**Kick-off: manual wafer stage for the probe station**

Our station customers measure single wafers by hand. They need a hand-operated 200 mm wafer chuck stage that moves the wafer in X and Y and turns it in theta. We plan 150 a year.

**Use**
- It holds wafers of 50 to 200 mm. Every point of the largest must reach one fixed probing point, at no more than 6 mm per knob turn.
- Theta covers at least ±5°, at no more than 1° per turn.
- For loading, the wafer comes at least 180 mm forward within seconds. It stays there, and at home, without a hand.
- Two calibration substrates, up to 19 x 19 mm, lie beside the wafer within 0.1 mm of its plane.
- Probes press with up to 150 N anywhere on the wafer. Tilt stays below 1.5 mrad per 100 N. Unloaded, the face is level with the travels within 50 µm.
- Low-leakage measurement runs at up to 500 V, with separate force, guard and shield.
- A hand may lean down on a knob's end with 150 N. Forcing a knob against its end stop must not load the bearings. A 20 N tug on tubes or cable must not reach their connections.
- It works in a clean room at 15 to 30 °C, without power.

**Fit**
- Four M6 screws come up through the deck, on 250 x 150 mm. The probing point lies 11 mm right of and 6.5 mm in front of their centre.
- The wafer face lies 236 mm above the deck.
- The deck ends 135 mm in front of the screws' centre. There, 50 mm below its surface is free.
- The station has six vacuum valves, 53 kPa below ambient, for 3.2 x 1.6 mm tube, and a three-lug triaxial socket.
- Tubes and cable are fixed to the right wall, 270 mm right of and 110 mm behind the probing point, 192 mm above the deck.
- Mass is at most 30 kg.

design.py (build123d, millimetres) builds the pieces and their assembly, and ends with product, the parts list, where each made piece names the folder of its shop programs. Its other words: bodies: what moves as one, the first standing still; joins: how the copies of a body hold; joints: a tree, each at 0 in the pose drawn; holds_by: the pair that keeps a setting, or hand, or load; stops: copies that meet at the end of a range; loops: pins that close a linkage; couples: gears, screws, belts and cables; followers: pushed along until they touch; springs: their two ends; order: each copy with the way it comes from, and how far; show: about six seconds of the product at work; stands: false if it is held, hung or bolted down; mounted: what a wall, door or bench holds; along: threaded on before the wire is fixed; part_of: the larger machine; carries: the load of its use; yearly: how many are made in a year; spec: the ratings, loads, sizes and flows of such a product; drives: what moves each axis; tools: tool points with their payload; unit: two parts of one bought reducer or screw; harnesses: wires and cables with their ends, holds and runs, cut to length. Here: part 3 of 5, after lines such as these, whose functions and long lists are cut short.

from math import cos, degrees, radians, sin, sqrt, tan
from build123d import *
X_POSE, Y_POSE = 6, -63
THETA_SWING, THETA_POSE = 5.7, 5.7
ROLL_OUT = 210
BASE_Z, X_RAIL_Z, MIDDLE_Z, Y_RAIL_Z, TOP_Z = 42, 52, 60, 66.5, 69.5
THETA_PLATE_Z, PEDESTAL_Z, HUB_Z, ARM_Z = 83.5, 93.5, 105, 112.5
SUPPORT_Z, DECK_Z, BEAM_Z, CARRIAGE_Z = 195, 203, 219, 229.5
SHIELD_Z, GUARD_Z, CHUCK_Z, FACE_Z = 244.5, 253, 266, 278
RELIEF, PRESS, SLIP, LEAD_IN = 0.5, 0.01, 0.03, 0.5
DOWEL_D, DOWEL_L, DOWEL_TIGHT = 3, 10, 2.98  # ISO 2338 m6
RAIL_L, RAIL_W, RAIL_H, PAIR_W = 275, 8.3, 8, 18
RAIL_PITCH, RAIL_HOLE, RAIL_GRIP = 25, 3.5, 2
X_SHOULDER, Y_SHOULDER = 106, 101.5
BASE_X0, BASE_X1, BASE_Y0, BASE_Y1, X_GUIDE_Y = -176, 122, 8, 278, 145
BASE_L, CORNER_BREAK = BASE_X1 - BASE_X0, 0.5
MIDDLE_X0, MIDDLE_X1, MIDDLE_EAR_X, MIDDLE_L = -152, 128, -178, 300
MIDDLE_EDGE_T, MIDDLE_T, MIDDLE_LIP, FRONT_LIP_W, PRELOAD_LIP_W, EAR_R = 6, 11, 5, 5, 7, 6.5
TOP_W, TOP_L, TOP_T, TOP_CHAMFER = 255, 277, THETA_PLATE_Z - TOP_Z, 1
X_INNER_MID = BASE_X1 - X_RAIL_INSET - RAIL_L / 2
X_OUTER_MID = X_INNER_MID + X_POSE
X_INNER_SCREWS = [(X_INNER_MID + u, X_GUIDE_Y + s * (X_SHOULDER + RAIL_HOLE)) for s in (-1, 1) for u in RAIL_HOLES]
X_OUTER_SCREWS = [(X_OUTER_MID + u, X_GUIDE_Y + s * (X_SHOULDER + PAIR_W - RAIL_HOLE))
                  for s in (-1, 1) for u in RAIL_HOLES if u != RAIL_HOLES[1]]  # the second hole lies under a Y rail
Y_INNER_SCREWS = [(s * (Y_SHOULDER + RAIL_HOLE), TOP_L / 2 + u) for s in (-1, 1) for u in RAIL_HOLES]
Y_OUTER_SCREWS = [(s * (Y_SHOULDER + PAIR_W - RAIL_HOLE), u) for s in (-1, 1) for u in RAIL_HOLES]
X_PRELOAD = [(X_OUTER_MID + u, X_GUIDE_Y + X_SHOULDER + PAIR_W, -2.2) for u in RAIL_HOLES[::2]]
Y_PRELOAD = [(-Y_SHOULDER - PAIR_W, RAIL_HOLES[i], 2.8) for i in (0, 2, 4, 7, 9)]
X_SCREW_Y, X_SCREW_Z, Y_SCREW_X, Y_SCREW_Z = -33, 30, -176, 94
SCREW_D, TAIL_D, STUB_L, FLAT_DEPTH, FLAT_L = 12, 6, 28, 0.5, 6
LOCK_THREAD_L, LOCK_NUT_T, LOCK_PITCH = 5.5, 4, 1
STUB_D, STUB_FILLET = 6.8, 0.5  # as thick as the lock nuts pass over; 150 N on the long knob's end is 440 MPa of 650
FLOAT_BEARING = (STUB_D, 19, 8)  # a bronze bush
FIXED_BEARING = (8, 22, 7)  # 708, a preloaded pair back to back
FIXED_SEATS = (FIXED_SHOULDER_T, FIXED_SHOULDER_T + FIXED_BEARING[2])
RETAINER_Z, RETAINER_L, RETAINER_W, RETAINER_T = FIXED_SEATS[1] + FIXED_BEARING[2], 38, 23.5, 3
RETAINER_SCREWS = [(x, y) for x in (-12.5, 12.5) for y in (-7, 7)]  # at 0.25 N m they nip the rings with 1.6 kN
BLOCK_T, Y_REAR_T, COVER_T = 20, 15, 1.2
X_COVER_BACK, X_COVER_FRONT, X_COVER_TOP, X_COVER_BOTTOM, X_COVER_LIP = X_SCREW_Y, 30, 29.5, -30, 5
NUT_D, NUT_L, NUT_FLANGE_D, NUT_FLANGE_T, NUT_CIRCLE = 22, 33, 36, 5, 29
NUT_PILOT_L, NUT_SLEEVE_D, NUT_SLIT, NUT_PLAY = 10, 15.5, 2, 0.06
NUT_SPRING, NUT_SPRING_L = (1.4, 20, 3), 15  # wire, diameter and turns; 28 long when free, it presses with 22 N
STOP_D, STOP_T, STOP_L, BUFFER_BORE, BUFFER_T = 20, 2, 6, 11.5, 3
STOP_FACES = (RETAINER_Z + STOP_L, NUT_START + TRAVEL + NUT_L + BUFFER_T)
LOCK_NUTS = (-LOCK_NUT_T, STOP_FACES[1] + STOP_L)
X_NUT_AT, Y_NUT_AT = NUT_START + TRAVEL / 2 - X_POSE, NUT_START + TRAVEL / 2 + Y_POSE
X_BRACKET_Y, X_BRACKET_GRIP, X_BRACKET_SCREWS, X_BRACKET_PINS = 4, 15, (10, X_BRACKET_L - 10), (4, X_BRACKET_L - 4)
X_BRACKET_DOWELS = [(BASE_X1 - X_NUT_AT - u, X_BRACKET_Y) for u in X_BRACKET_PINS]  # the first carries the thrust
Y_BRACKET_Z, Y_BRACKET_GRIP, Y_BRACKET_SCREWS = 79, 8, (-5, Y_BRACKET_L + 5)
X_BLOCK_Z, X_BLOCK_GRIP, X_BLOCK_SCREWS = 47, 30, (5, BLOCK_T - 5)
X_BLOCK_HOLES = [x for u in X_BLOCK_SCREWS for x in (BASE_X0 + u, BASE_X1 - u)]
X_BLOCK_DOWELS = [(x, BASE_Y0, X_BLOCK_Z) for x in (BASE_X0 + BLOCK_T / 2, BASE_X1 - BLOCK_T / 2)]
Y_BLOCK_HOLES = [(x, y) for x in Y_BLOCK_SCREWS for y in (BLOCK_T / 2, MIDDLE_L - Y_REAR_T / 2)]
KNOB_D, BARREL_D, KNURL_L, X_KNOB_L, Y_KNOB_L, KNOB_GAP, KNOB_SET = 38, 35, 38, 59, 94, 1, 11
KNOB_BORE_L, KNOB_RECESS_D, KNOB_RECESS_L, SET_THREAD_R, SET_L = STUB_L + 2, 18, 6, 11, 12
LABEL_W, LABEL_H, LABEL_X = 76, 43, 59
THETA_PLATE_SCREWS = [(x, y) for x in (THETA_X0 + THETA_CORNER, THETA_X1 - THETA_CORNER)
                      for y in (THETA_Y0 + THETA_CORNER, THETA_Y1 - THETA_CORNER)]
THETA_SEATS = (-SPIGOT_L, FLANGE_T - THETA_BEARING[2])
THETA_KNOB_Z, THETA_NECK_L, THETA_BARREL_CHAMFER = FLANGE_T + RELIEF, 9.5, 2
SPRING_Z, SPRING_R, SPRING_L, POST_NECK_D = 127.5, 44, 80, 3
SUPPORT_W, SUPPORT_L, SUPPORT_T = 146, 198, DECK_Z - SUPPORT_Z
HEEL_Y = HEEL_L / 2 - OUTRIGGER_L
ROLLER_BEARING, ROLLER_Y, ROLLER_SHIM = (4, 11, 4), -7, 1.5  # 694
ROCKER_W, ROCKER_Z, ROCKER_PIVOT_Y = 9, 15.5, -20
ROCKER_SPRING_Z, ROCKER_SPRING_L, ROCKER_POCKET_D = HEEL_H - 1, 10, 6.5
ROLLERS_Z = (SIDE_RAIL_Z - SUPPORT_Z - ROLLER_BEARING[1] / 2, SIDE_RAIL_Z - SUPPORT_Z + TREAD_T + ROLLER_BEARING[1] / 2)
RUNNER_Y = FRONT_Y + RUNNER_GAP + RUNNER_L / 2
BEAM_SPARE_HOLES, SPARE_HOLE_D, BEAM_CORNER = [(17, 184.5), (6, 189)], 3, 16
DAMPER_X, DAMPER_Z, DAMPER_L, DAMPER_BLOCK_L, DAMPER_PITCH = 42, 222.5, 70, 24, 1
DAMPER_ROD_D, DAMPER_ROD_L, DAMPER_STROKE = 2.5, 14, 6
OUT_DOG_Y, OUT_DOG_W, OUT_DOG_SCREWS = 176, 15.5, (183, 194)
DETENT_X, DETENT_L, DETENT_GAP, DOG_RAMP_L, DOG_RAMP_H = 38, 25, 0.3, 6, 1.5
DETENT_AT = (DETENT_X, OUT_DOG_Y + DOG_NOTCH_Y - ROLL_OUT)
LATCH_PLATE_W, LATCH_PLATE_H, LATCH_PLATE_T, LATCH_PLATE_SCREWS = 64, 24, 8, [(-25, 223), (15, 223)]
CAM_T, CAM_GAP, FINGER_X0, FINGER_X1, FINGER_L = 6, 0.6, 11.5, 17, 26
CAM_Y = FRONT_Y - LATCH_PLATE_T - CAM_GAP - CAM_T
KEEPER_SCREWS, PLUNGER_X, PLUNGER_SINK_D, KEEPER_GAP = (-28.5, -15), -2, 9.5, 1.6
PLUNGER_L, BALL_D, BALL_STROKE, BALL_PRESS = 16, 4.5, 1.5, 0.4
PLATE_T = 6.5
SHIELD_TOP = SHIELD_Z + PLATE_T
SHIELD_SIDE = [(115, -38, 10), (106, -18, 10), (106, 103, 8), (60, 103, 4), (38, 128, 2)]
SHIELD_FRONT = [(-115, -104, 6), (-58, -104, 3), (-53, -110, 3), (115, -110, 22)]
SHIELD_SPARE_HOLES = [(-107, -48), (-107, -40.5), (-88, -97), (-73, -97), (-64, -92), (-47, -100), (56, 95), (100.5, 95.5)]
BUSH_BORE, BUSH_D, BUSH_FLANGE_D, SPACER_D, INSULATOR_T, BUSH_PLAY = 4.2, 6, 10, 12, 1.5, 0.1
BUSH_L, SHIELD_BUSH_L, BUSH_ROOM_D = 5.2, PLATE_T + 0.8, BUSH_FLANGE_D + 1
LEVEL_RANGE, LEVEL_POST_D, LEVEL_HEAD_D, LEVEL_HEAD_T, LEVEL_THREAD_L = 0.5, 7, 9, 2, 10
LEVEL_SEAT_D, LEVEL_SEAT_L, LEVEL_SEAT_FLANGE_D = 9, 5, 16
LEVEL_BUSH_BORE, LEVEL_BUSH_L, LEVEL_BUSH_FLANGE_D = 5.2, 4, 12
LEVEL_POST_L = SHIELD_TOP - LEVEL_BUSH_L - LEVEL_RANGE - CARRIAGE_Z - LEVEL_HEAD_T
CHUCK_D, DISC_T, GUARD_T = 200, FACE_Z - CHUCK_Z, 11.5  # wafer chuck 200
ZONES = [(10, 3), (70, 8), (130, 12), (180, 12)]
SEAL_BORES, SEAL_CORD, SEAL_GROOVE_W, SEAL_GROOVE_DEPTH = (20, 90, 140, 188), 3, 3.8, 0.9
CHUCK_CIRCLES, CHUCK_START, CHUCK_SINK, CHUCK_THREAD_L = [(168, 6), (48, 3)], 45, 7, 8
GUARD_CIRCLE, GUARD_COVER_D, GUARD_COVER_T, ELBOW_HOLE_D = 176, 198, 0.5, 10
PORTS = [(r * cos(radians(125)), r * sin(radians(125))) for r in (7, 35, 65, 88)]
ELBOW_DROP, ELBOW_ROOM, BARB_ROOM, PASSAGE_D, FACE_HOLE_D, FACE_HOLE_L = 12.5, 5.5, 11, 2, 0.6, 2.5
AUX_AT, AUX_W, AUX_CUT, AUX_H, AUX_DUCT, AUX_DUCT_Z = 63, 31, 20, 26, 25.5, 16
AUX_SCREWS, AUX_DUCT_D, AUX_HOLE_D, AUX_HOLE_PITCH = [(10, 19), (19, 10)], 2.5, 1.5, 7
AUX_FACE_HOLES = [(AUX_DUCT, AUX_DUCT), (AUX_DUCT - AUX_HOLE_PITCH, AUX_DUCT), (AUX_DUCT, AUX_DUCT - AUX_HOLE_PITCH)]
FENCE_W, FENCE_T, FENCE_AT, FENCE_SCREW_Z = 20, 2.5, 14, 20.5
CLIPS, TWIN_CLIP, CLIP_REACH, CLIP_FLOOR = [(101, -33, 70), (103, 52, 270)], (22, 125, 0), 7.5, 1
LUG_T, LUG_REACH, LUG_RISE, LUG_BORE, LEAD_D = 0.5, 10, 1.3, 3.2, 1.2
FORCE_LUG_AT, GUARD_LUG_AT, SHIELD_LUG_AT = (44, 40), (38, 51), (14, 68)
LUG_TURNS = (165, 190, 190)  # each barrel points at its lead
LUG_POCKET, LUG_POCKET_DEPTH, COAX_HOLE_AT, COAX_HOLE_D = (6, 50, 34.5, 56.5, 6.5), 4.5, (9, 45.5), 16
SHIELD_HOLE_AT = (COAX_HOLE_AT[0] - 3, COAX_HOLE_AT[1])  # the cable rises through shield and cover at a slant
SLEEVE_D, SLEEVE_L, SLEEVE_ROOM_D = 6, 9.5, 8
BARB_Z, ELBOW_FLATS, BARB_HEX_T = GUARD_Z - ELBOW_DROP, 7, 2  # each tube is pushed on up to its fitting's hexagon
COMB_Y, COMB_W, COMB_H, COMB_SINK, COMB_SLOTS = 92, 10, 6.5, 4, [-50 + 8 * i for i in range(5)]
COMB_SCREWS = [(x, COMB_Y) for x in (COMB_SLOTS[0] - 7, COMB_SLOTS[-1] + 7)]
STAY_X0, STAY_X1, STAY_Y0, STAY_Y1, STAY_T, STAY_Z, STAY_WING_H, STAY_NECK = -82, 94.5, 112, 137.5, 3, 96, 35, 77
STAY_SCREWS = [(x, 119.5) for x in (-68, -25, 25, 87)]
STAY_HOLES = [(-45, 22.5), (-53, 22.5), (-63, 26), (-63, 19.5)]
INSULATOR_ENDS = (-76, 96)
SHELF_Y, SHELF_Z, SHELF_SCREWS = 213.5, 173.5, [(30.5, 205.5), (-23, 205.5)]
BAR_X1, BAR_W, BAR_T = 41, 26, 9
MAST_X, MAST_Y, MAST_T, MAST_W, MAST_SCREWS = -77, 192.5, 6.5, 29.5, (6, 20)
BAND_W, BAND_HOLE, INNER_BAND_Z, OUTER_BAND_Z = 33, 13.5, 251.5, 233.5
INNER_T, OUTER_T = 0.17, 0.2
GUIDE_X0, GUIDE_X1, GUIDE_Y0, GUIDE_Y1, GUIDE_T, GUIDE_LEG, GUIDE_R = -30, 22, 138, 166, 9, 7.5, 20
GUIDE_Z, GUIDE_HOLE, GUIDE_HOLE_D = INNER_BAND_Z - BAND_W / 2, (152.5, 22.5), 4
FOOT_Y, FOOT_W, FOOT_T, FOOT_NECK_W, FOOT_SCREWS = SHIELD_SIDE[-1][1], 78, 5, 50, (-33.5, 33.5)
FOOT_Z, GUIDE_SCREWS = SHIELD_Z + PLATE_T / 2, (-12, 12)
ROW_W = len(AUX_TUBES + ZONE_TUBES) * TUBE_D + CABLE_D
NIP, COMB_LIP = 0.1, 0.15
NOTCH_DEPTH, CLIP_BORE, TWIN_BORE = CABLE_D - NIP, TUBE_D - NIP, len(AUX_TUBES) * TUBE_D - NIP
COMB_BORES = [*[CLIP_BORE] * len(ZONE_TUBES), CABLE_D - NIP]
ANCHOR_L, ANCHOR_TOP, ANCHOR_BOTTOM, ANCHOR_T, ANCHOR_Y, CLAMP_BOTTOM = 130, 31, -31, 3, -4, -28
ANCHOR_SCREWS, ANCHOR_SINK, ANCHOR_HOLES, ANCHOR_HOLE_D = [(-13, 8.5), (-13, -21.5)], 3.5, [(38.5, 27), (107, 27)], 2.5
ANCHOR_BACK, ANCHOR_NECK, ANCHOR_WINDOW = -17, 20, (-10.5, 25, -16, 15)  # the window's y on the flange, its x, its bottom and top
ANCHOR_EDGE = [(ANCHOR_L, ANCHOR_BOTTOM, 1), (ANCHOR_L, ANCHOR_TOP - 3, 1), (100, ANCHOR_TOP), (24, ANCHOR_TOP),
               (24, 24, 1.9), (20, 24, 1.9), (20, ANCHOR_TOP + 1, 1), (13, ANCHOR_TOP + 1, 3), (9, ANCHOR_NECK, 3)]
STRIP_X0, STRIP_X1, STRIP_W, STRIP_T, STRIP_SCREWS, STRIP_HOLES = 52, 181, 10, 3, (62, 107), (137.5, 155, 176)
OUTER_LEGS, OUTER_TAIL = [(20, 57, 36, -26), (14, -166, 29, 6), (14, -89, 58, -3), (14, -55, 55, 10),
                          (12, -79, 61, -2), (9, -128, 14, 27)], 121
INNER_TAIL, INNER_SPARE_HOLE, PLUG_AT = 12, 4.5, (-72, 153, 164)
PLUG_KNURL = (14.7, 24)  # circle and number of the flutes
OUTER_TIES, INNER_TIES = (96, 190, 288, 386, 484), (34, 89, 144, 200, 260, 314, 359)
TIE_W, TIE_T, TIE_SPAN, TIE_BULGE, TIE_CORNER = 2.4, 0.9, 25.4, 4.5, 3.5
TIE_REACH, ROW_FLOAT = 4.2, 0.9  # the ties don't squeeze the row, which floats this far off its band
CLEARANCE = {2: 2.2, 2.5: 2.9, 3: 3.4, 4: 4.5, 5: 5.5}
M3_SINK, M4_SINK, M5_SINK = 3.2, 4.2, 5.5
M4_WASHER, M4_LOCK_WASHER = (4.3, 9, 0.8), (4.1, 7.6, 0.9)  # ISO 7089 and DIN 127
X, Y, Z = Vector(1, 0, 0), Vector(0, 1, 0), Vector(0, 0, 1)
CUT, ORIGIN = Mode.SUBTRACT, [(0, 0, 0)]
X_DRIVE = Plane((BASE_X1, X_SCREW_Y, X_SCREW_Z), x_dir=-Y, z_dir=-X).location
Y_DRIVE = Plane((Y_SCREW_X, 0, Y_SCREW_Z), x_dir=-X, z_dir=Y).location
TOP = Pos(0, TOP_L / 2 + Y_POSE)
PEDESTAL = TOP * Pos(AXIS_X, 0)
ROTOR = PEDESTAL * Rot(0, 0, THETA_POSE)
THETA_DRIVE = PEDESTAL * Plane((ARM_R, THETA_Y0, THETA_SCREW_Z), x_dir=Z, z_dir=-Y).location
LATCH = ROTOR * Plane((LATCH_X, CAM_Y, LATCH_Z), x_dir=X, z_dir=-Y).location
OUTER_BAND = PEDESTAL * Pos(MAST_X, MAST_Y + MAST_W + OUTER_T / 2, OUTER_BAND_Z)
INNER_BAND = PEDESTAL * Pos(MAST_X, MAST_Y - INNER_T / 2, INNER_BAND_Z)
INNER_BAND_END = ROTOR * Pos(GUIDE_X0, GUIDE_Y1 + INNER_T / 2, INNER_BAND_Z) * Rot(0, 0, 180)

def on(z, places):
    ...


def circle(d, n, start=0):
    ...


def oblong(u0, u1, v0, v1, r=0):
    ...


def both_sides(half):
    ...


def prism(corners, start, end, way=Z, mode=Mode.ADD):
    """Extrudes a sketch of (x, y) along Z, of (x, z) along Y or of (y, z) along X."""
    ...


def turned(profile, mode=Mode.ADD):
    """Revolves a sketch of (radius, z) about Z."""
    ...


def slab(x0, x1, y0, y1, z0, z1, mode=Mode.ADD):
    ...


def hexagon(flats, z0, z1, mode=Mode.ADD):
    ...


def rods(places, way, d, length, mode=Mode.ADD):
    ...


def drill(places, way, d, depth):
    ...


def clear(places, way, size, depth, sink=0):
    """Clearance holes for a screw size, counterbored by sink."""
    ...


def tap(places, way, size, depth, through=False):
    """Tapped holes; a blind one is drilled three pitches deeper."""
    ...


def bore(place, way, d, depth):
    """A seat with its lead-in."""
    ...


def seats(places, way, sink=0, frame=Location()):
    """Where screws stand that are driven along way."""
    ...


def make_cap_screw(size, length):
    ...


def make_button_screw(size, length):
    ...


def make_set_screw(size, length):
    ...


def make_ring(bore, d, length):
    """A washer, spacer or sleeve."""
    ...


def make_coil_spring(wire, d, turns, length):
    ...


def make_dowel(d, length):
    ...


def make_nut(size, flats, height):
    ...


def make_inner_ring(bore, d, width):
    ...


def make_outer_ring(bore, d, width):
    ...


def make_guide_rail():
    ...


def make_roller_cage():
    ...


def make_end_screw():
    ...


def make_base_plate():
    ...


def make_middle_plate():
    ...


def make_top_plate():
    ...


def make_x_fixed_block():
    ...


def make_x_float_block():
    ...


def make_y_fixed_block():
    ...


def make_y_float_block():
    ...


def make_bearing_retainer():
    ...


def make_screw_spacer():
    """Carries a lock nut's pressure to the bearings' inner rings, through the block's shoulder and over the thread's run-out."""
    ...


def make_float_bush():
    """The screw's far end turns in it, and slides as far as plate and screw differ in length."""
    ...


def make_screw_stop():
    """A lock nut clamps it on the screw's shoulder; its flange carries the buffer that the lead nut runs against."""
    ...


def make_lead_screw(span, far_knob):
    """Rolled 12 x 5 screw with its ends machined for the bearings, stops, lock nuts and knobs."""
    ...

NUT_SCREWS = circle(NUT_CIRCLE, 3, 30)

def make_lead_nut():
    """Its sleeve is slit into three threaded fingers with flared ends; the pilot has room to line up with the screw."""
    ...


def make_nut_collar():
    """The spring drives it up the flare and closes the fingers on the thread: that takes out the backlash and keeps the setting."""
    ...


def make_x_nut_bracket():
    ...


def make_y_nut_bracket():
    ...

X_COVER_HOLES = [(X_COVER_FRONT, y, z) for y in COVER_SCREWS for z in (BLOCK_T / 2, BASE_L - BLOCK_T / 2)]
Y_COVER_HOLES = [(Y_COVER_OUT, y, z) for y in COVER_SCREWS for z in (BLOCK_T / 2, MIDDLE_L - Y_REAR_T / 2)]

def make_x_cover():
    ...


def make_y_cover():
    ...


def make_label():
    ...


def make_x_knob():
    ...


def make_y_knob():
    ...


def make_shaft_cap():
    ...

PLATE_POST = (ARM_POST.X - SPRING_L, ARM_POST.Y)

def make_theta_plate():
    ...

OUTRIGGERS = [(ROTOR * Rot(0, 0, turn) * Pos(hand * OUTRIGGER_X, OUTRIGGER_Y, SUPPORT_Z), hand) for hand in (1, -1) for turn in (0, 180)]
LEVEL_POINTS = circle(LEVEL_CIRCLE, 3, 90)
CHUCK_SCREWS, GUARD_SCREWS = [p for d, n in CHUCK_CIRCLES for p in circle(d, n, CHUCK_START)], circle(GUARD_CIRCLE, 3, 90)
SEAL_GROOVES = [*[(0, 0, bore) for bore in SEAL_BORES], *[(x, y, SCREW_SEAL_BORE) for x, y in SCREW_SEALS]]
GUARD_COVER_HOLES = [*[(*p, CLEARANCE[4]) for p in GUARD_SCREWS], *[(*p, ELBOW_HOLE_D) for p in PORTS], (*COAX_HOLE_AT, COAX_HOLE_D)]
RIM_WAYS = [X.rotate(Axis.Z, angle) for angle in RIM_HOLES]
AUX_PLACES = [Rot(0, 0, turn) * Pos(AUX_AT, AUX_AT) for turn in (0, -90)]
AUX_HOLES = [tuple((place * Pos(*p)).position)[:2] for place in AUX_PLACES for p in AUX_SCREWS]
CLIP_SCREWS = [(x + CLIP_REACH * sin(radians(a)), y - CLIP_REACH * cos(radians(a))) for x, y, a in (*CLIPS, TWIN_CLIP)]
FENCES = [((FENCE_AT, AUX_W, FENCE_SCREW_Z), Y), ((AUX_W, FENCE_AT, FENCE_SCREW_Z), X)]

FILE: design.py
def make_levelling_post():
    """Guides a stack of disc springs and pilots the shield."""
    r, tight = (LEVEL_POST_D - SLIP) / 2, LEVEL_POST_D / 2 + PRESS
    grip, head = PLATE_T - LEVEL_HEAD_T, RELIEF - LEVEL_HEAD_T
    with BuildPart() as post:
        turned([(0, head), (LEVEL_HEAD_D / 2, head), (LEVEL_HEAD_D / 2, 0), (tight, 0), (tight, grip - LEAD_IN), (r, grip),
                (r, LEVEL_POST_L - LEAD_IN), (r - 0.15, LEVEL_POST_L), (0, LEVEL_POST_L)])
        tap([(0, 0, LEVEL_POST_L)], -Z, 5, LEVEL_THREAD_L)
    return post.part

def make_shield_plate():
    with BuildPart() as plate:
        prism([*SHIELD_FRONT, *both_sides(SHIELD_SIDE)], 0, PLATE_T)
        drill(on(0, LEVEL_POINTS), Z, LEVEL_SEAT_D, PLATE_T)
        drill(on(0, [*GUARD_SCREWS, *AUX_HOLES]), Z, BUSH_D, PLATE_T)
        tap(on(0, [*SHIELD_SPARE_HOLES, *CLIP_SCREWS, *COMB_SCREWS, SHIELD_LUG_AT]), Z, 3, PLATE_T, through=True)
        tap([(x, FOOT_Y, PLATE_T / 2) for x in FOOT_SCREWS], -Y, 3, 8.5)
        bore((*SHIELD_HOLE_AT, 0), Z, COAX_HOLE_D, PLATE_T)  # chamfered where the cable enters
        for x, y in PORTS:
            prism(oblong(x - ELBOW_ROOM, x + ELBOW_ROOM, y - ELBOW_ROOM, y + BARB_ROOM, 5), 0, PLATE_T, mode=CUT)
    return plate.part


def disc(t):
    r = CHUCK_D / 2
    turned([(0, 0), (r - 0.3, 0), (r, 0.3), (r, t - 0.3), (r - 0.3, t), (0, t)])


def make_guard_disc():
    with BuildPart() as guard:
        disc(GUARD_T)
        for x, y, bore in SEAL_GROOVES:
            with BuildSketch(Plane((x, y, GUARD_T))):
                Circle(bore / 2 + SEAL_GROOVE_W)
                Circle(bore / 2, mode=CUT)
            extrude(amount=-SEAL_GROOVE_DEPTH, mode=CUT)
        tap(on(0, PORTS), Z, 5, 5.5)
        drill(on(0, PORTS), Z, PASSAGE_D, GUARD_T)
        tap(on(0, GUARD_SCREWS), Z, 4, 7.5)
        drill(on(0, CHUCK_SCREWS), Z, BUSH_D, GUARD_T)
        drill(on(0, CHUCK_SCREWS), Z, BUSH_ROOM_D, CHUCK_SINK)
        prism(oblong(*LUG_POCKET), 0, LUG_POCKET_DEPTH, mode=CUT)
        drill(on(0, [FORCE_LUG_AT]), Z, SLEEVE_ROOM_D, GUARD_T)
        tap(on(LUG_POCKET_DEPTH, [GUARD_LUG_AT]), Z, 3, 4.3)
        for way in RIM_WAYS:
            tap([way * CHUCK_D / 2 + Z * GUARD_T / 2], -way, 3, 6)
    return guard.part


def make_guard_cover():
    """Lies under the guard and screens the force lug and the heads of the top's screws from the shield."""
    with BuildPart() as cover:
        rods(ORIGIN, Z, GUARD_COVER_D, GUARD_COVER_T)
        for x, y, d in GUARD_COVER_HOLES:
            drill([(x, y, 0)], Z, d, GUARD_COVER_T)
    return cover.part


def make_chuck_top():
    holes = on(0, [p for d, n in ZONES for p in circle(d, n)])
    with BuildPart() as chuck:
        disc(DISC_T)
        drill(holes, Z, PASSAGE_D, DISC_T - FACE_HOLE_L)
        drill(holes, Z, FACE_HOLE_D, DISC_T)
        tap(on(0, CHUCK_SCREWS), Z, 4, CHUCK_THREAD_L)
        tap(on(0, [FORCE_LUG_AT]), Z, 3, CHUCK_THREAD_L)
    return chuck.part


def make_flanged_bush(bore, d, length, flange_d):
    with BuildPart() as bush:
        rods(ORIGIN, Z, flange_d, INSULATOR_T)
        rods(ORIGIN, -Z, d - BUSH_PLAY, length)
        drill([(0, 0, -length)], Z, bore, length + INSULATOR_T)
    return bush.part


def make_insulating_bush():
    return make_flanged_bush(BUSH_BORE, BUSH_D, BUSH_L, BUSH_FLANGE_D)


def make_shield_bush():
    """Lines its hole in the shield from end to end, and reaches into the spacer beyond."""
    return make_flanged_bush(BUSH_BORE, BUSH_D, SHIELD_BUSH_L, BUSH_FLANGE_D)


def make_levelling_seat():
    """Lies on the springs and slides on the post; with the levelling bush it keeps the shield off the carriage's earth."""
    return make_flanged_bush(LEVEL_POST_D, LEVEL_SEAT_D, LEVEL_SEAT_L, LEVEL_SEAT_FLANGE_D)


def make_levelling_bush():
    """Holds the levelling screw's head clear of the shield, and lands on the post at the end of the range."""
    return make_flanged_bush(LEVEL_BUSH_BORE, LEVEL_POST_D, LEVEL_BUSH_L, LEVEL_BUSH_FLANGE_D)


def make_insulating_spacer():
    return make_ring(BUSH_D, SPACER_D, INSULATOR_T)


def make_force_sleeve():
    """Stands free in its hole in the guard; its screw clamps the core's lug to the top, metal on metal."""
    return make_ring(LUG_BORE, SLEEVE_D, SLEEVE_L)


def make_ring_lug():
    with BuildPart() as lug:
        rods(ORIGIN, Z, SLEEVE_D, LUG_T)
        slab(0, LUG_REACH - 1, -1, 1, 0, LUG_T)
        rods([(LUG_REACH, 0, LUG_RISE)], -X, 2 * LEAD_D, 5)
        drill([(LUG_REACH, 0, LUG_RISE)], -X, LEAD_D, 5)
        drill(ORIGIN, Z, LUG_BORE, LUG_T)
    return lug.part


def make_tube_comb():
    """Hangs under the shield. The four zone tubes and the cable are pressed into it, and so pull on no barb or lug."""
    front, z = COMB_Y - COMB_W / 2, BARB_Z - SHIELD_Z
    with BuildPart() as comb:
        prism(oblong(COMB_SCREWS[0][0] - 5, COMB_SCREWS[1][0] + 5, -COMB_H, 0, CORNER_BREAK), front, front + COMB_W, Y)
        for x, d in zip(COMB_SLOTS, COMB_BORES):
            drill([(x, front, z)], Y, d, COMB_W)
            slab(x - d / 2 + COMB_LIP, x + d / 2 - COMB_LIP, front, front + COMB_W, -COMB_H, z, CUT)
        clear(on(-COMB_H, COMB_SCREWS), Z, 3, COMB_H, COMB_SINK)
    return comb.part


def make_elbow():
    with BuildPart() as elbow:
        rods(ORIGIN, Z, 5, 4)
        hexagon(ELBOW_FLATS, -ELBOW_DROP - 3, 0)
        rods([(0, 0, -ELBOW_DROP)], Y, 2.4, 10)
        drill([(0, 0, 4)], -Z, 2, ELBOW_DROP + 5)
        drill([(0, 0, -ELBOW_DROP)], Y, 1.3, 10)
    return elbow.part


def aux_outline(inset=0):
    low, high, cut = inset, AUX_W - inset, AUX_CUT + inset
    return [(cut, low), (high, low), (high, high), (low, high), (low, cut)]


def make_aux_chuck():
    with BuildPart() as chuck:
        prism(aux_outline(), 0, AUX_H)
        # Two crossing ducts: one takes the barb, the other is plugged
        for mouth, way, size in (((0, AUX_DUCT, AUX_DUCT_Z), X, 3), ((AUX_DUCT, 0, AUX_DUCT_Z), Y, 5)):
            tap([mouth], way, size, 5)
            drill([mouth], way, AUX_DUCT_D, AUX_DUCT + 1.5)
        drill(on(AUX_H, AUX_FACE_HOLES), -Z, AUX_HOLE_D, AUX_H - AUX_DUCT_Z)
        tap(on(0, AUX_SCREWS), Z, 4, 8.5)
        for place, way in FENCES:
            tap([place], -way, 2.5, 4)
    return chuck.part


SHIM_EDGE, SHIM_T = aux_outline(0.5), FACE_Z - AUX_H - SHIELD_TOP


def make_aux_shim():
    with BuildPart() as shim:
        prism(SHIM_EDGE, 0, SHIM_T)
        drill(on(0, AUX_SCREWS), Z, BUSH_D, SHIM_T)
    return shim.part


FENCE_EDGE = oblong(-FENCE_SCREW_Z, AUX_H + 0.3 - FENCE_SCREW_Z, -FENCE_W / 2, FENCE_W / 2)


def make_fence():
    with BuildPart() as fence:
        prism(FENCE_EDGE, 0, FENCE_T)
        clear(ORIGIN, Z, 2.5, FENCE_T)
    return fence.part


def make_barb():
    with BuildPart() as barb:
        turned([(0.6, -3), (1.5, -3), (1.5, 0), (1, 0), (1, 4.5), (1.3, 4.5), (0.9, 7), (0.6, 7)])
        hexagon(4.5, 0, BARB_HEX_T)
        drill(ORIGIN, Z, 1.2, BARB_HEX_T)
    return barb.part


def make_duct_plug():
    with BuildPart() as plug:
        turned([(0, -3.5), (2.5, -3.5), (2.5, 0), (4.2, 0), (4.2, 2, 0.5), (0, 2)])
        slab(-5, 5, -0.4, 0.4, 1.2, 2, CUT)
    return plug.part


def make_tube_clip(bore):
    """Nylon P-clip; the tube runs along X."""
    with BuildPart() as clip:
        rods([(-4, 0, bore / 2 + CLIP_FLOOR)], X, bore + 1.8, 8)
        prism([(-4, 0), (-4, -CLIP_REACH - 3.5, 3), (4, -CLIP_REACH - 3.5, 3), (4, 0)], 0, 2)
        drill([(-4, 0, bore / 2 + CLIP_FLOOR)], X, bore, 8)
        clear([(0, -CLIP_REACH, 0)], Z, 3, 2)
    return clip.part


# ======== Harness
def make_harness_insulator():
    with BuildPart() as insulator:
        slab(*INSULATOR_ENDS, STAY_Y0, STAY_Y1, 0, STAY_Z - PEDESTAL_Z)
        drill(on(0, STAY_SCREWS), Z, BUSH_D, STAY_Z - PEDESTAL_Z)
    return insulator.part


def make_harness_bracket():
    t, top = STAY_T, SHELF_Z - STAY_Z
    foot = [(STAY_Y1 - t, t, t), (STAY_Y0, t), (STAY_Y0, 0), (STAY_Y1, 0, 2 * t)]
    with BuildPart() as bracket:
        prism([*foot, (STAY_Y1, STAY_WING_H), (STAY_Y1 - t, STAY_WING_H)], STAY_X0, STAY_X1, X)
        prism([(STAY_Y1, STAY_WING_H), (STAY_Y1, top - t, t), (SHELF_Y, top - t), (SHELF_Y, top), (STAY_Y1 - t, top, 2 * t),
               (STAY_Y1 - t, STAY_WING_H)], -STAY_NECK / 2, STAY_NECK / 2, X)
        drill(on(0, STAY_SCREWS), Z, BUSH_D, t)
        drill([(x, STAY_Y1, z) for x, z in STAY_HOLES], -Y, SPARE_HOLE_D, t)
        tap(on(top, SHELF_SCREWS), -Z, 3, t, through=True)
    return bracket.part


def make_harness_arm():
    with BuildPart() as arm:
        slab(MAST_X + MAST_T, BAR_X1, 0, BAR_W, 0, BAR_T)
        clear([(x, y - MAST_Y, 0) for x, y in SHELF_SCREWS], Z, 3, BAR_T)
        tap([(MAST_X + MAST_T, y, BAR_T / 2) for y in MAST_SCREWS], X, 3, 8)
    return arm.part


def band_seat(x0, x1, y, z, into):
    """Two tapped holes for a band's end, and between them the notch in which it clamps tubes and cable."""
    slab(x0, x1, y, y + into * NOTCH_DEPTH, z - ROW_W / 2, z + ROW_W / 2, CUT)
    tap([(x0 + MAST_T / 2, y, z + s * BAND_HOLE) for s in (-1, 1)], Y * into, 2.5, 7)


def make_harness_post():
    with BuildPart() as post:
        slab(0, MAST_T, 0, MAST_W, 0, INNER_BAND_Z + BAND_W / 2 - SHELF_Z)
        band_seat(0, MAST_T, 0, INNER_BAND_Z - SHELF_Z, 1)
        band_seat(0, MAST_T, MAST_W, OUTER_BAND_Z - SHELF_Z, -1)
        clear([(0, y, BAR_T / 2) for y in MAST_SCREWS], X, 3, MAST_T)
    return post.part


def make_guide_foot():
    w, neck, back = FOOT_W / 2, FOOT_NECK_W / 2, FOOT_Y + FOOT_T
    with BuildPart() as foot:
        prism(both_sides([(w, FOOT_Y), (w, back), (neck, back), (neck, GUIDE_Y0)]), -PLATE_T / 2, PLATE_T / 2)
        clear([(x, FOOT_Y, 0) for x in FOOT_SCREWS], Y, 3, FOOT_T)
        tap([(x, FOOT_Y, 0) for x in GUIDE_SCREWS], Y, 3, GUIDE_Y0 - FOOT_Y, through=True)
    return foot.part


def make_tube_guide():
    leg, back = GUIDE_X0 + GUIDE_LEG, GUIDE_Y0 + GUIDE_T
    with BuildPart() as guide:
        prism([(GUIDE_X0, 0), (GUIDE_X1, 0), (GUIDE_X1, BAND_W, GUIDE_R), (GUIDE_X0, BAND_W, 1.5)], GUIDE_Y0, GUIDE_Y1, Y)
        slab(leg, GUIDE_X1, back, GUIDE_Y1, 0, BAND_W, CUT)
        band_seat(GUIDE_X0, leg, GUIDE_Y1, BAND_W / 2, -1)
        drill([(GUIDE_X0, *GUIDE_HOLE)], X, GUIDE_HOLE_D, GUIDE_LEG)
        clear([(x, back, FOOT_Z - GUIDE_Z) for x in GUIDE_SCREWS], -Y, 3, GUIDE_T, M3_SINK)
    return guide.part


def band_bend(radius, angle, slant):
    """The move along a strip through one bend whose line slants against the strip's width."""
    rise = abs(radius) * radians(angle) * tan(radians(slant))
    return Rot(0, slant, 0) * Pos(0, radius, rise) * Rot(0, 0, angle if radius > 0 else -angle) * Pos(0, -radius) * Rot(0, -slant, 0)


def bend_length(radius, angle, slant):
    return abs(radius) * radians(angle) / cos(radians(slant))


def band_length(legs, tail):
    return tail + sum(flat + bend_length(*bend) for flat, *bend in legs)


def along_band(legs, s):
    """The frame at length s: x along the band, y to its left, z across it."""
    frame = Location()
    for flat, radius, angle, slant in legs:
        arc = bend_length(radius, angle, slant)
        if s <= flat:
            break
        frame = frame * Pos(flat, 0) * band_bend(radius, angle * min(1, (s - flat) / arc), slant)
        s = max(0, s - flat - arc)
    return frame * Pos(s, 0)


def inner_legs(out, back):
    return [(22, 50, 38, 0), (out, -41, 99, 0), (2, -38, 30, 0), (2, -52, 99 - THETA_POSE, 0), (back, 160, 10, 0)]


def closed_inner_legs():
    """The inner band's two long straights take up what is left between the post and the tube guide."""
    legs = inner_legs(0, 0)
    gap = INNER_BAND_END.position - (INNER_BAND * along_band(legs, band_length(legs, INNER_TAIL))).position
    out, back = (X.rotate(Axis.Z, a) for a in (legs[0][2], 180 + THETA_POSE - legs[-1][2]))
    return inner_legs(gap.cross(back).Z / out.cross(back).Z, out.cross(gap).Z / out.cross(back).Z)


INNER_LEGS = closed_inner_legs()
INNER_L, OUTER_L = band_length(INNER_LEGS, INNER_TAIL), band_length(OUTER_LEGS, OUTER_TAIL)
ANCHOR = OUTER_BAND * along_band(OUTER_LEGS, OUTER_L)


def band_holes(length, ties):
    """Each hole's place along the band and across it: a pair at either end and one for each tie."""
    return [(s, z) for s in (MAST_T / 2, *ties, length - MAST_T / 2) for z in (-BAND_HOLE, BAND_HOLE)]


INNER_HOLES, OUTER_HOLES = [*band_holes(INNER_L, INNER_TIES), (INNER_L - INNER_SPARE_HOLE, 0)], band_holes(OUTER_L, OUTER_TIES)


def band_section(t, slant):
    return Face(Wire.make_polygon([(z * tan(radians(slant)), y, z) for y, z, _ in oblong(-t / 2, t / 2, -BAND_W / 2, BAND_W / 2)]))


def pierce_band(t, legs, holes):
    with Locations(*[along_band(legs, s) * Pos(0, 0, z) * Rot(90, 0, 0) for s, z in holes]):
        Cylinder(CLEARANCE[2.5] / 2, 4 * t, mode=CUT)


def make_inner_band():
    frame = Location()
    with BuildPart() as band:
        with BuildLine() as path:
            for flat, radius, angle, _ in INNER_LEGS:
                bend = [frame * Pos(flat, 0) * band_bend(radius, share * angle, 0) for share in (0, 0.5, 1)]
                Line(frame.position, bend[0].position)
                ThreePointArc(*[place.position for place in bend])
                frame = bend[-1]
            Line(frame.position, (frame * Pos(INNER_TAIL, 0)).position)
        sweep(band_section(INNER_T, 0), path.wire())
        pierce_band(INNER_T, INNER_LEGS, INNER_HOLES)
    return band.part


def make_outer_band():
    frame, last = Location(), band_section(OUTER_T, 0)
    with BuildPart() as band:
        for flat, radius, angle, slant in OUTER_LEGS:
            frame = frame * Pos(flat, 0)
            sections = [frame * band_bend(radius, angle * i / 10, slant) * band_section(OUTER_T, slant) for i in range(11)]
            loft([last, sections[0]], ruled=True)
            loft(sections)
            frame, last = frame * band_bend(radius, angle, slant), sections[-1]
        loft([last, frame * Pos(OUTER_TAIL, 0) * band_section(OUTER_T, 0)], ruled=True)
        pierce_band(OUTER_T, OUTER_LEGS, OUTER_HOLES)
    return band.part


def make_cable_tie():
    """A tie that runs loosely through two holes of a band; the tubes lie toward +Y."""
    with BuildPart() as tie:
        with BuildSketch(Plane.YZ):
            RectangleRounded(2 * (TIE_REACH + TIE_T), TIE_SPAN + 2 * TIE_T, TIE_CORNER + TIE_T)
            RectangleRounded(2 * TIE_REACH, TIE_SPAN, TIE_CORNER, mode=CUT)
            split(bisect_by=Plane.YZ, keep=Keep.TOP)
        extrude(amount=TIE_W / 2, both=True)
        with BuildSketch(Plane.YZ):
            Ellipse(TIE_BULGE + TIE_T, TIE_SPAN / 2 + TIE_T)
            Ellipse(TIE_BULGE, TIE_SPAN / 2, mode=CUT)
            split(bisect_by=Plane.YZ, keep=Keep.BOTTOM)
        extrude(amount=TIE_W / 2, both=True)
        prism(oblong(-5.2, -1, -BAND_HOLE - 1.6, -BAND_HOLE + 2.8, 0.6), -2.3, 2.3, X)
    return tie.part


def make_anchor_clamp():
    with BuildPart() as clamp:
        slab(-MAST_T, 0, ANCHOR_BACK, -OUTER_T / 2, CLAMP_BOTTOM, BAND_W / 2)
        band_seat(-MAST_T, 0, -OUTER_T / 2, 0, -1)
        clear([(-MAST_T, y, z) for y, z in ANCHOR_SCREWS], X, 3, MAST_T, ANCHOR_SINK)
    return clamp.part


def make_anchor_plate():
    """The harness's fixed end. In use it points forward along the station's right wall, level with the band's other end, its clamp
    270 right of and 110 behind the chuck's axis at mid-travel: the loop then always keeps R68, and 40 from the chuck"""
    t, front, back, (window_y, window_x, *window_z) = ANCHOR_T, ANCHOR_Y, ANCHOR_Y - ANCHOR_T, ANCHOR_WINDOW
    with BuildPart() as plate:
        prism([(2 * t, ANCHOR_BOTTOM), *ANCHOR_EDGE, (2 * t, ANCHOR_NECK)], back, front, Y)
        prism([(0, ANCHOR_BACK), (0, front, 2 * t), (3 * t, front), (3 * t, back), (t, back, t), (t, ANCHOR_BACK)],
              ANCHOR_BOTTOM, ANCHOR_NECK)
        slab(0, window_x, window_y, front, *window_z, CUT)
        tap([(0, y, z) for y, z in ANCHOR_SCREWS], X, 3, t, through=True)
        tap([(x, front, ANCHOR_BOTTOM + STRIP_W / 2) for x in STRIP_SCREWS], -Y, 3, t, through=True)
        drill([(x, front, z) for x, z in ANCHOR_HOLES], -Y, ANCHOR_HOLE_D, t)
    return plate.part


def make_anchor_strip():
    with BuildPart() as strip:
        prism(oblong(STRIP_X0, STRIP_X1, -STRIP_W / 2, STRIP_W / 2, 1), 0, STRIP_T, Y)
        clear([(x, 0, 0) for x in (*STRIP_SCREWS, *STRIP_HOLES)], Y, 3, STRIP_T)
    return strip.part


def make_triax_plug():
    with BuildPart() as plug:
        turned([(0, 0), (2.6, 0), (2.6, -12), (5, -12), (5, -14), (7.25, -14), (7.25, -20), (6, -20), (6, -27), (7, -27), (7, -29),
                (4.9, -29), (4.9, -22), (0.7, -22), (0.7, -27), (0, -27)])
        # Straight knurl on the coupling ring
        drill(on(-20, circle(*PLUG_KNURL)), Z, 1, 6)
        # Three bayonet slots
        with Locations(*[Rot(0, 0, turn) * Pos(5.5, 0, -24) * Rot(25, 0, 0) for turn in (40, 160, 280)]):
            Box(3, 6, 2.2, mode=CUT)
    return plug.part


# ======== Places
def copies(piece, places):
    return [place * piece for place in places]


def spots(frame, z, places):
    return [frame * Pos(x, y, z) for x, y in places]


def facing(frame, place, way):
    return frame * Plane(tuple(place), z_dir=way).location


def on_flats(knobs, z, stub_d, length):
    return [facing(knob, Z * z + way * (stub_d / 2 - FLAT_DEPTH + length), way) for knob in knobs for way in (X, Y)]


def rail_pair(centre, across, back, up):
    """Two guide rails either side of centre; those that stand upright face outward."""
    return [Plane(Vector(centre) + across * s * back, x_dir=(across * s * up.Z).cross(up), z_dir=up).location for s in (-1, 1)]


def rail_ends(rails, way):
    return [Plane((rail * Pos(0, RAIL_W / 2, RAIL_H / 2)).position + way * s * RAIL_L / 2, z_dir=way * s).location
            for s in (-1, 1) for rail in rails]


def on_outriggers(x, y, z, way):
    return [facing(frame, (hand * x, y, z), Vector(hand * way.X, way.Y, way.Z)) for frame, hand in OUTRIGGERS]


def on_roller_axles(inward):
    """The four fixed axles under the treads, then the four on the rockers."""
    return [place for z in ROLLERS_Z for place in on_outriggers(-inward, ROLLER_Y, z, -X)]


def band_screws(frame, legs, length, face):
    return [facing(frame * along_band(legs, s), (0, face, z), Y * face) for s, z in band_holes(length, [])]


X_INNER_RAILS = rail_pair((X_INNER_MID, X_GUIDE_Y, X_RAIL_Z), Y, X_SHOULDER, Z)
X_OUTER_RAILS = rail_pair((X_OUTER_MID, X_GUIDE_Y, X_RAIL_Z + RAIL_H), Y, X_SHOULDER + PAIR_W, -Z)
Y_INNER_RAILS = rail_pair((0, TOP_L / 2, Y_RAIL_Z), X, Y_SHOULDER, Z)
Y_OUTER_RAILS = rail_pair((0, TOP_L / 2 + Y_POSE, Y_RAIL_Z + RAIL_H), X, Y_SHOULDER + PAIR_W, -Z)
X_CAGES = [Pos(X_INNER_MID + X_POSE / 2, X_GUIDE_Y + s * (X_SHOULDER + PAIR_W / 2), X_RAIL_Z + RAIL_H / 2) for s in (-1, 1)]
Y_CAGES = [Pos(s * (Y_SHOULDER + PAIR_W / 2), (TOP_L + Y_POSE) / 2, Y_RAIL_Z + RAIL_H / 2) * Rot(0, 0, 90) for s in (-1, 1)]
NEAR_KNOB = Plane((0, 0, -KNOB_GAP), x_dir=Y, z_dir=-Z).location
X_KNOBS = [X_DRIVE * NEAR_KNOB, X_DRIVE * Pos(0, 0, BASE_L + KNOB_GAP)]
Y_SHAFT, THETA_KNOB = Y_DRIVE * Rot(0, 0, -90), THETA_DRIVE * Pos(0, 0, THETA_KNOB_Z)
THRUST_PLACES = [facing(THETA_DRIVE, (0, 0, z), way) for z, way in zip(THETA_SEATS, (-Z, Z))]
SCREW_STOPS = [Pos(0, 0, STOP_FACES[0]) * Rot(180, 0, 0), Pos(0, 0, STOP_FACES[1])]
LATCH_PLATE = LATCH * Pos(0, 0, -CAM_T - CAM_GAP - LATCH_PLATE_T)
PLUNGER = facing(ROTOR, (PLUNGER_X, CAM_Y + BALL_PRESS - BALL_STROKE - PLUNGER_L, SUPPORT_Z + SUPPORT_T / 2), Y)
PLUNGER_BALL = PLUNGER * Pos(0, 0, PLUNGER_L + BALL_STROKE - BALL_D / 2)
DETENT = ROTOR * Pos(*DETENT_AT, BEAM_Z - DETENT_GAP - DETENT_L)
DETENT_BALL = DETENT * Pos(0, 0, DETENT_L + BALL_STROKE - BALL_D / 2)
AUXES = [ROTOR * place * Pos(0, 0, FACE_Z - AUX_H) for place in AUX_PLACES]
CHUCK_SEATS, GUARD_SEATS, AUX_SEATS = on(GUARD_Z + CHUCK_SINK, CHUCK_SCREWS), on(SHIELD_Z, GUARD_SCREWS), on(SHIELD_Z, AUX_HOLES)
# Each screw on a bush has a plain and a spring washer, and is tightened to 0.5 N m: 600 N, or 12 MPa on the flange
BUSH_SEATS, UNDER_HEAD = CHUCK_SEATS + GUARD_SEATS + AUX_SEATS, INSULATOR_T + M4_WASHER[2] + M4_LOCK_WASHER[2]
LUG_SEATS = [(*FORCE_LUG_AT, CHUCK_Z - SLEEVE_L), (*GUARD_LUG_AT, GUARD_Z + LUG_POCKET_DEPTH), (*SHIELD_LUG_AT, SHIELD_Z)]
LUGS = [ROTOR * Plane(seat, x_dir=X.rotate(Axis.Z, turn), z_dir=-Z).location for seat, turn in zip(LUG_SEATS, LUG_TURNS)]
AUX_BARBS = [facing(aux, (0, AUX_DUCT, AUX_DUCT_Z), -X) for aux in AUXES]
*CLIP_PLACES, TWIN_PLACE = [ROTOR * Pos(x, y, SHIELD_TOP) * Rot(0, 0, turn) for x, y, turn in (*CLIPS, TWIN_CLIP)]
FENCE_PLACES = [aux * Plane(place, x_dir=Z, z_dir=way).location for aux in AUXES for place, way in FENCES]
SPRING_ENDS = [(PEDESTAL * Pos(*PLATE_POST, SPRING_Z)).position, (ROTOR * Pos(0, -SPRING_R, SPRING_Z)).position]
ROLLER_PLACES = on_roller_axles(ROLLER_SHIM)
ROCKER_SPRING_SEATS = on_outriggers(ROCKER_W / 2, HEEL_Y, ROCKER_SPRING_Z, Z)
WIPERS = [ROTOR * Pos(0, RUNNER_Y, DECK_Z) * Rot(0, 0, turn) for turn in (0, 180)]

DAMPER = facing(ROTOR, (DAMPER_X, OUT_DOG_Y - ROLL_OUT - DAMPER_L, DAMPER_Z), Y)
DAMPER_ROD = DAMPER * Pos(0, 0, DAMPER_L + DAMPER_STROKE - DAMPER_ROD_L)
INNER_BAND_SCREWS = band_screws(INNER_BAND, INNER_LEGS, INNER_L, -INNER_T / 2)
STRIP = ANCHOR * Pos(0, ANCHOR_Y, ANCHOR_BOTTOM + STRIP_W / 2)

if __name__ == "__main__":
    rail, cage, end_screw, lead_nut = make_guide_rail(), make_roller_cage(), make_end_screw(), make_lead_nut()
    screw_stop, buffer, thin_nut = make_screw_stop(), make_ring(BUFFER_BORE, STOP_D, BUFFER_T), make_nut(8, 13, LOCK_NUT_T)
    bush, spacer, tie = make_insulating_bush(), make_insulating_spacer(), make_cable_tie()
    dowel, screw_spacer, retainer = make_dowel(DOWEL_D, DOWEL_L), make_screw_spacer(), make_bearing_retainer()
    float_bush, nut_collar, nut_spring = make_float_bush(), make_nut_collar(), make_coil_spring(*NUT_SPRING, NUT_SPRING_L)
    assembly = Compound(children=[
        Pos(0, 0, BASE_Z) * make_base_plate(),  # Base plate-1
        *copies(rail, X_INNER_RAILS),  # X inner rail
        *copies(rail, X_OUTER_RAILS),  # X outer rail
        *copies(cage, X_CAGES),  # X roller cage
        *copies(end_screw, rail_ends(X_INNER_RAILS, X)),  # X inner end screw
        *copies(end_screw, rail_ends(X_OUTER_RAILS, X)),  # X outer end screw
        *copies(make_cap_screw(3, 10), seats(on(X_RAIL_Z + RAIL_H, X_INNER_SCREWS), -Z, M3_SINK)),  # X inner rail screw
        *copies(make_cap_screw(4, 8), seats(on(MIDDLE_Z + RAIL_GRIP, X_OUTER_SCREWS), -Z)),  # X outer rail screw
        *copies(make_set_screw(3, 6), seats(X_PRELOAD, -Y, -6, Pos(0, 0, MIDDLE_Z))),  # X preload screw
        X_DRIVE * make_x_fixed_block(),  # X fixed block-1
        X_DRIVE * Pos(0, 0, BASE_L - BLOCK_T) * make_x_float_block(),  # X float block-1
        *copies(make_cap_screw(4, 40), seats([(x, BASE_Y0, X_BLOCK_Z) for x in X_BLOCK_HOLES], Y, -X_BLOCK_GRIP)),  # X block screw
        *copies(dowel, seats(X_BLOCK_DOWELS, Y, DOWEL_L / 2)),  # X block dowel
        *copies(make_outer_ring(*FIXED_BEARING), [X_DRIVE * Pos(0, 0, z) for z in FIXED_SEATS]),  # X fixed bearing outer
        *copies(make_inner_ring(*FIXED_BEARING), [X_DRIVE * Pos(0, 0, z) for z in FIXED_SEATS]),  # X fixed bearing inner
        X_DRIVE * Pos(0, 0, RETAINER_Z) * retainer,  # X bearing retainer-1
        *copies(make_button_screw(3, 10), spots(X_DRIVE, RETAINER_Z + RETAINER_T, RETAINER_SCREWS)),  # X retainer screw
        X_DRIVE * screw_spacer,  # X screw spacer-1
        X_DRIVE * Pos(0, 0, BASE_L - FLOAT_BEARING[2]) * float_bush,  # X float bush-1
        *copies(screw_stop, [X_DRIVE * stop for stop in SCREW_STOPS]),  # X screw stop
        *copies(buffer, [X_DRIVE * stop * Pos(0, 0, -BUFFER_T) for stop in SCREW_STOPS]),  # X buffer
        X_DRIVE * make_lead_screw(BASE_L, True),  # X lead screw-1
        *copies(thin_nut, [X_DRIVE * Pos(0, 0, z) for z in LOCK_NUTS]),  # X lock nut
        X_DRIVE * Pos(0, 0, X_NUT_AT) * lead_nut,  # X lead nut-1
        X_DRIVE * Pos(0, 0, X_NUT_AT + NUT_PILOT_L) * nut_spring,  # X nut spring-1
        X_DRIVE * Pos(0, 0, X_NUT_AT) * nut_collar,  # X nut collar-1
        X_DRIVE * Pos(0, 0, X_NUT_AT) * make_x_nut_bracket(),  # X nut bracket-1
        *copies(make_cap_screw(3, 12), seats(on(X_NUT_AT - NUT_FLANGE_T, NUT_SCREWS), Z, 0, X_DRIVE)),  # X nut screw
        *copies(make_cap_screw(3, 20), seats([(BASE_X1 - X_NUT_AT - u, X_BRACKET_Y, MIDDLE_Z) for u in X_BRACKET_SCREWS], Z, -X_BRACKET_GRIP)),  # X bracket screw
        *copies(dowel, seats(on(MIDDLE_Z, X_BRACKET_DOWELS), Z, DOWEL_L / 2)),  # X bracket dowel
        *copies(make_x_knob(), X_KNOBS),  # X knob
        *copies(make_set_screw(4, SET_L), on_flats(X_KNOBS, KNOB_SET, STUB_D, SET_L)),  # X knob screw
        X_DRIVE * make_x_cover(),  # X cover-1
        *copies(make_button_screw(3, 6), seats(X_COVER_HOLES, -X, 0, X_DRIVE)),  # X cover screw
        Pos(LABEL_X, X_SCREW_Y - X_COVER_FRONT, X_SCREW_Z) * make_label(),  # Label-1

        Pos(0, 0, MIDDLE_Z) * make_middle_plate(),  # Middle plate-1
        *copies(rail, Y_INNER_RAILS),  # Y inner rail
        *copies(rail, Y_OUTER_RAILS),  # Y outer rail
        *copies(cage, Y_CAGES),  # Y roller cage
        *copies(end_screw, rail_ends(Y_INNER_RAILS, Y)),  # Y inner end screw
        *copies(end_screw, rail_ends(Y_OUTER_RAILS, Y)),  # Y outer end screw
        *copies(make_cap_screw(3, 10), seats(on(Y_RAIL_Z + RAIL_H, Y_INNER_SCREWS), -Z, M3_SINK)),  # Y inner rail screw
        *copies(make_cap_screw(4, 10), seats(on(THETA_PLATE_Z, Y_OUTER_SCREWS), -Z, M4_SINK, TOP)),  # Y outer rail screw
        *copies(make_set_screw(3, 6), seats(Y_PRELOAD, X, -6, TOP * Pos(0, 0, TOP_Z))),  # Y preload screw
        Y_DRIVE * make_y_fixed_block(),  # Y fixed block-1
        Y_DRIVE * Pos(0, 0, MIDDLE_L - Y_REAR_T) * make_y_float_block(),  # Y float block-1
        *copies(make_cap_screw(4, 10), seats(on(MIDDLE_Z + MIDDLE_EDGE_T - RAIL_GRIP, Y_BLOCK_HOLES), Z)),  # Y block screw
        *copies(make_outer_ring(*FIXED_BEARING), [Y_DRIVE * Pos(0, 0, z) for z in FIXED_SEATS]),  # Y fixed bearing outer
        *copies(make_inner_ring(*FIXED_BEARING), [Y_DRIVE * Pos(0, 0, z) for z in FIXED_SEATS]),  # Y fixed bearing inner
        Y_DRIVE * Pos(0, 0, RETAINER_Z) * retainer,  # Y bearing retainer-1
        *copies(make_button_screw(3, 10), spots(Y_DRIVE, RETAINER_Z + RETAINER_T, RETAINER_SCREWS)),  # Y retainer screw
        Y_DRIVE * screw_spacer,  # Y screw spacer-1
        Y_DRIVE * Pos(0, 0, MIDDLE_L - FLOAT_BEARING[2]) * float_bush,  # Y float bush-1
        *copies(screw_stop, [Y_DRIVE * stop for stop in SCREW_STOPS]),  # Y screw stop
        *copies(buffer, [Y_DRIVE * stop * Pos(0, 0, -BUFFER_T) for stop in SCREW_STOPS]),  # Y buffer
        Y_SHAFT * make_lead_screw(MIDDLE_L, False),  # Y lead screw-1
        *copies(thin_nut, [Y_SHAFT * Pos(0, 0, z) for z in LOCK_NUTS]),  # Y lock nut
        Y_SHAFT * Pos(0, 0, MIDDLE_L + STUB_L) * make_shaft_cap(),  # Shaft cap-1
        Y_DRIVE * Pos(0, 0, Y_NUT_AT) * lead_nut,  # Y lead nut-1
        Y_DRIVE * Pos(0, 0, Y_NUT_AT + NUT_PILOT_L) * nut_spring,  # Y nut spring-1
        Y_DRIVE * Pos(0, 0, Y_NUT_AT) * nut_collar,  # Y nut collar-1
        Y_DRIVE * Pos(0, 0, Y_NUT_AT) * make_y_nut_bracket(),  # Y nut bracket-1
        *copies(make_cap_screw(3, 12), seats(on(Y_NUT_AT - NUT_FLANGE_T, NUT_SCREWS), Z, 0, Y_DRIVE)),  # Y nut screw
        *copies(make_cap_screw(4, 16), seats([(-TOP_W / 2, Y_NUT_AT + u, Y_BRACKET_Z) for u in Y_BRACKET_SCREWS], X, -Y_BRACKET_GRIP)),  # Y bracket screw
        Y_SHAFT * NEAR_KNOB * make_y_knob(),  # Y knob-1
        *copies(make_set_screw(4, SET_L), on_flats([Y_SHAFT * NEAR_KNOB], KNOB_SET, STUB_D, SET_L)),  # Y knob screw
        Y_DRIVE * make_y_cover(),  # Y cover-1
        *copies(make_button_screw(3, 6), seats(Y_COVER_HOLES, -X, 0, Y_DRIVE)),  # Y cover screw
        TOP * Pos(0, 0, TOP_Z) * make_top_plate(),  # Top plate-1

        PEDESTAL * Pos(0, 0, THETA_PLATE_Z) * make_theta_plate(),  # Theta plate-1
        *copies(make_cap_screw(4, 12), seats(on(PEDESTAL_Z, THETA_PLATE_SCREWS), -Z, M4_SINK, PEDESTAL)),  # Theta plate screw
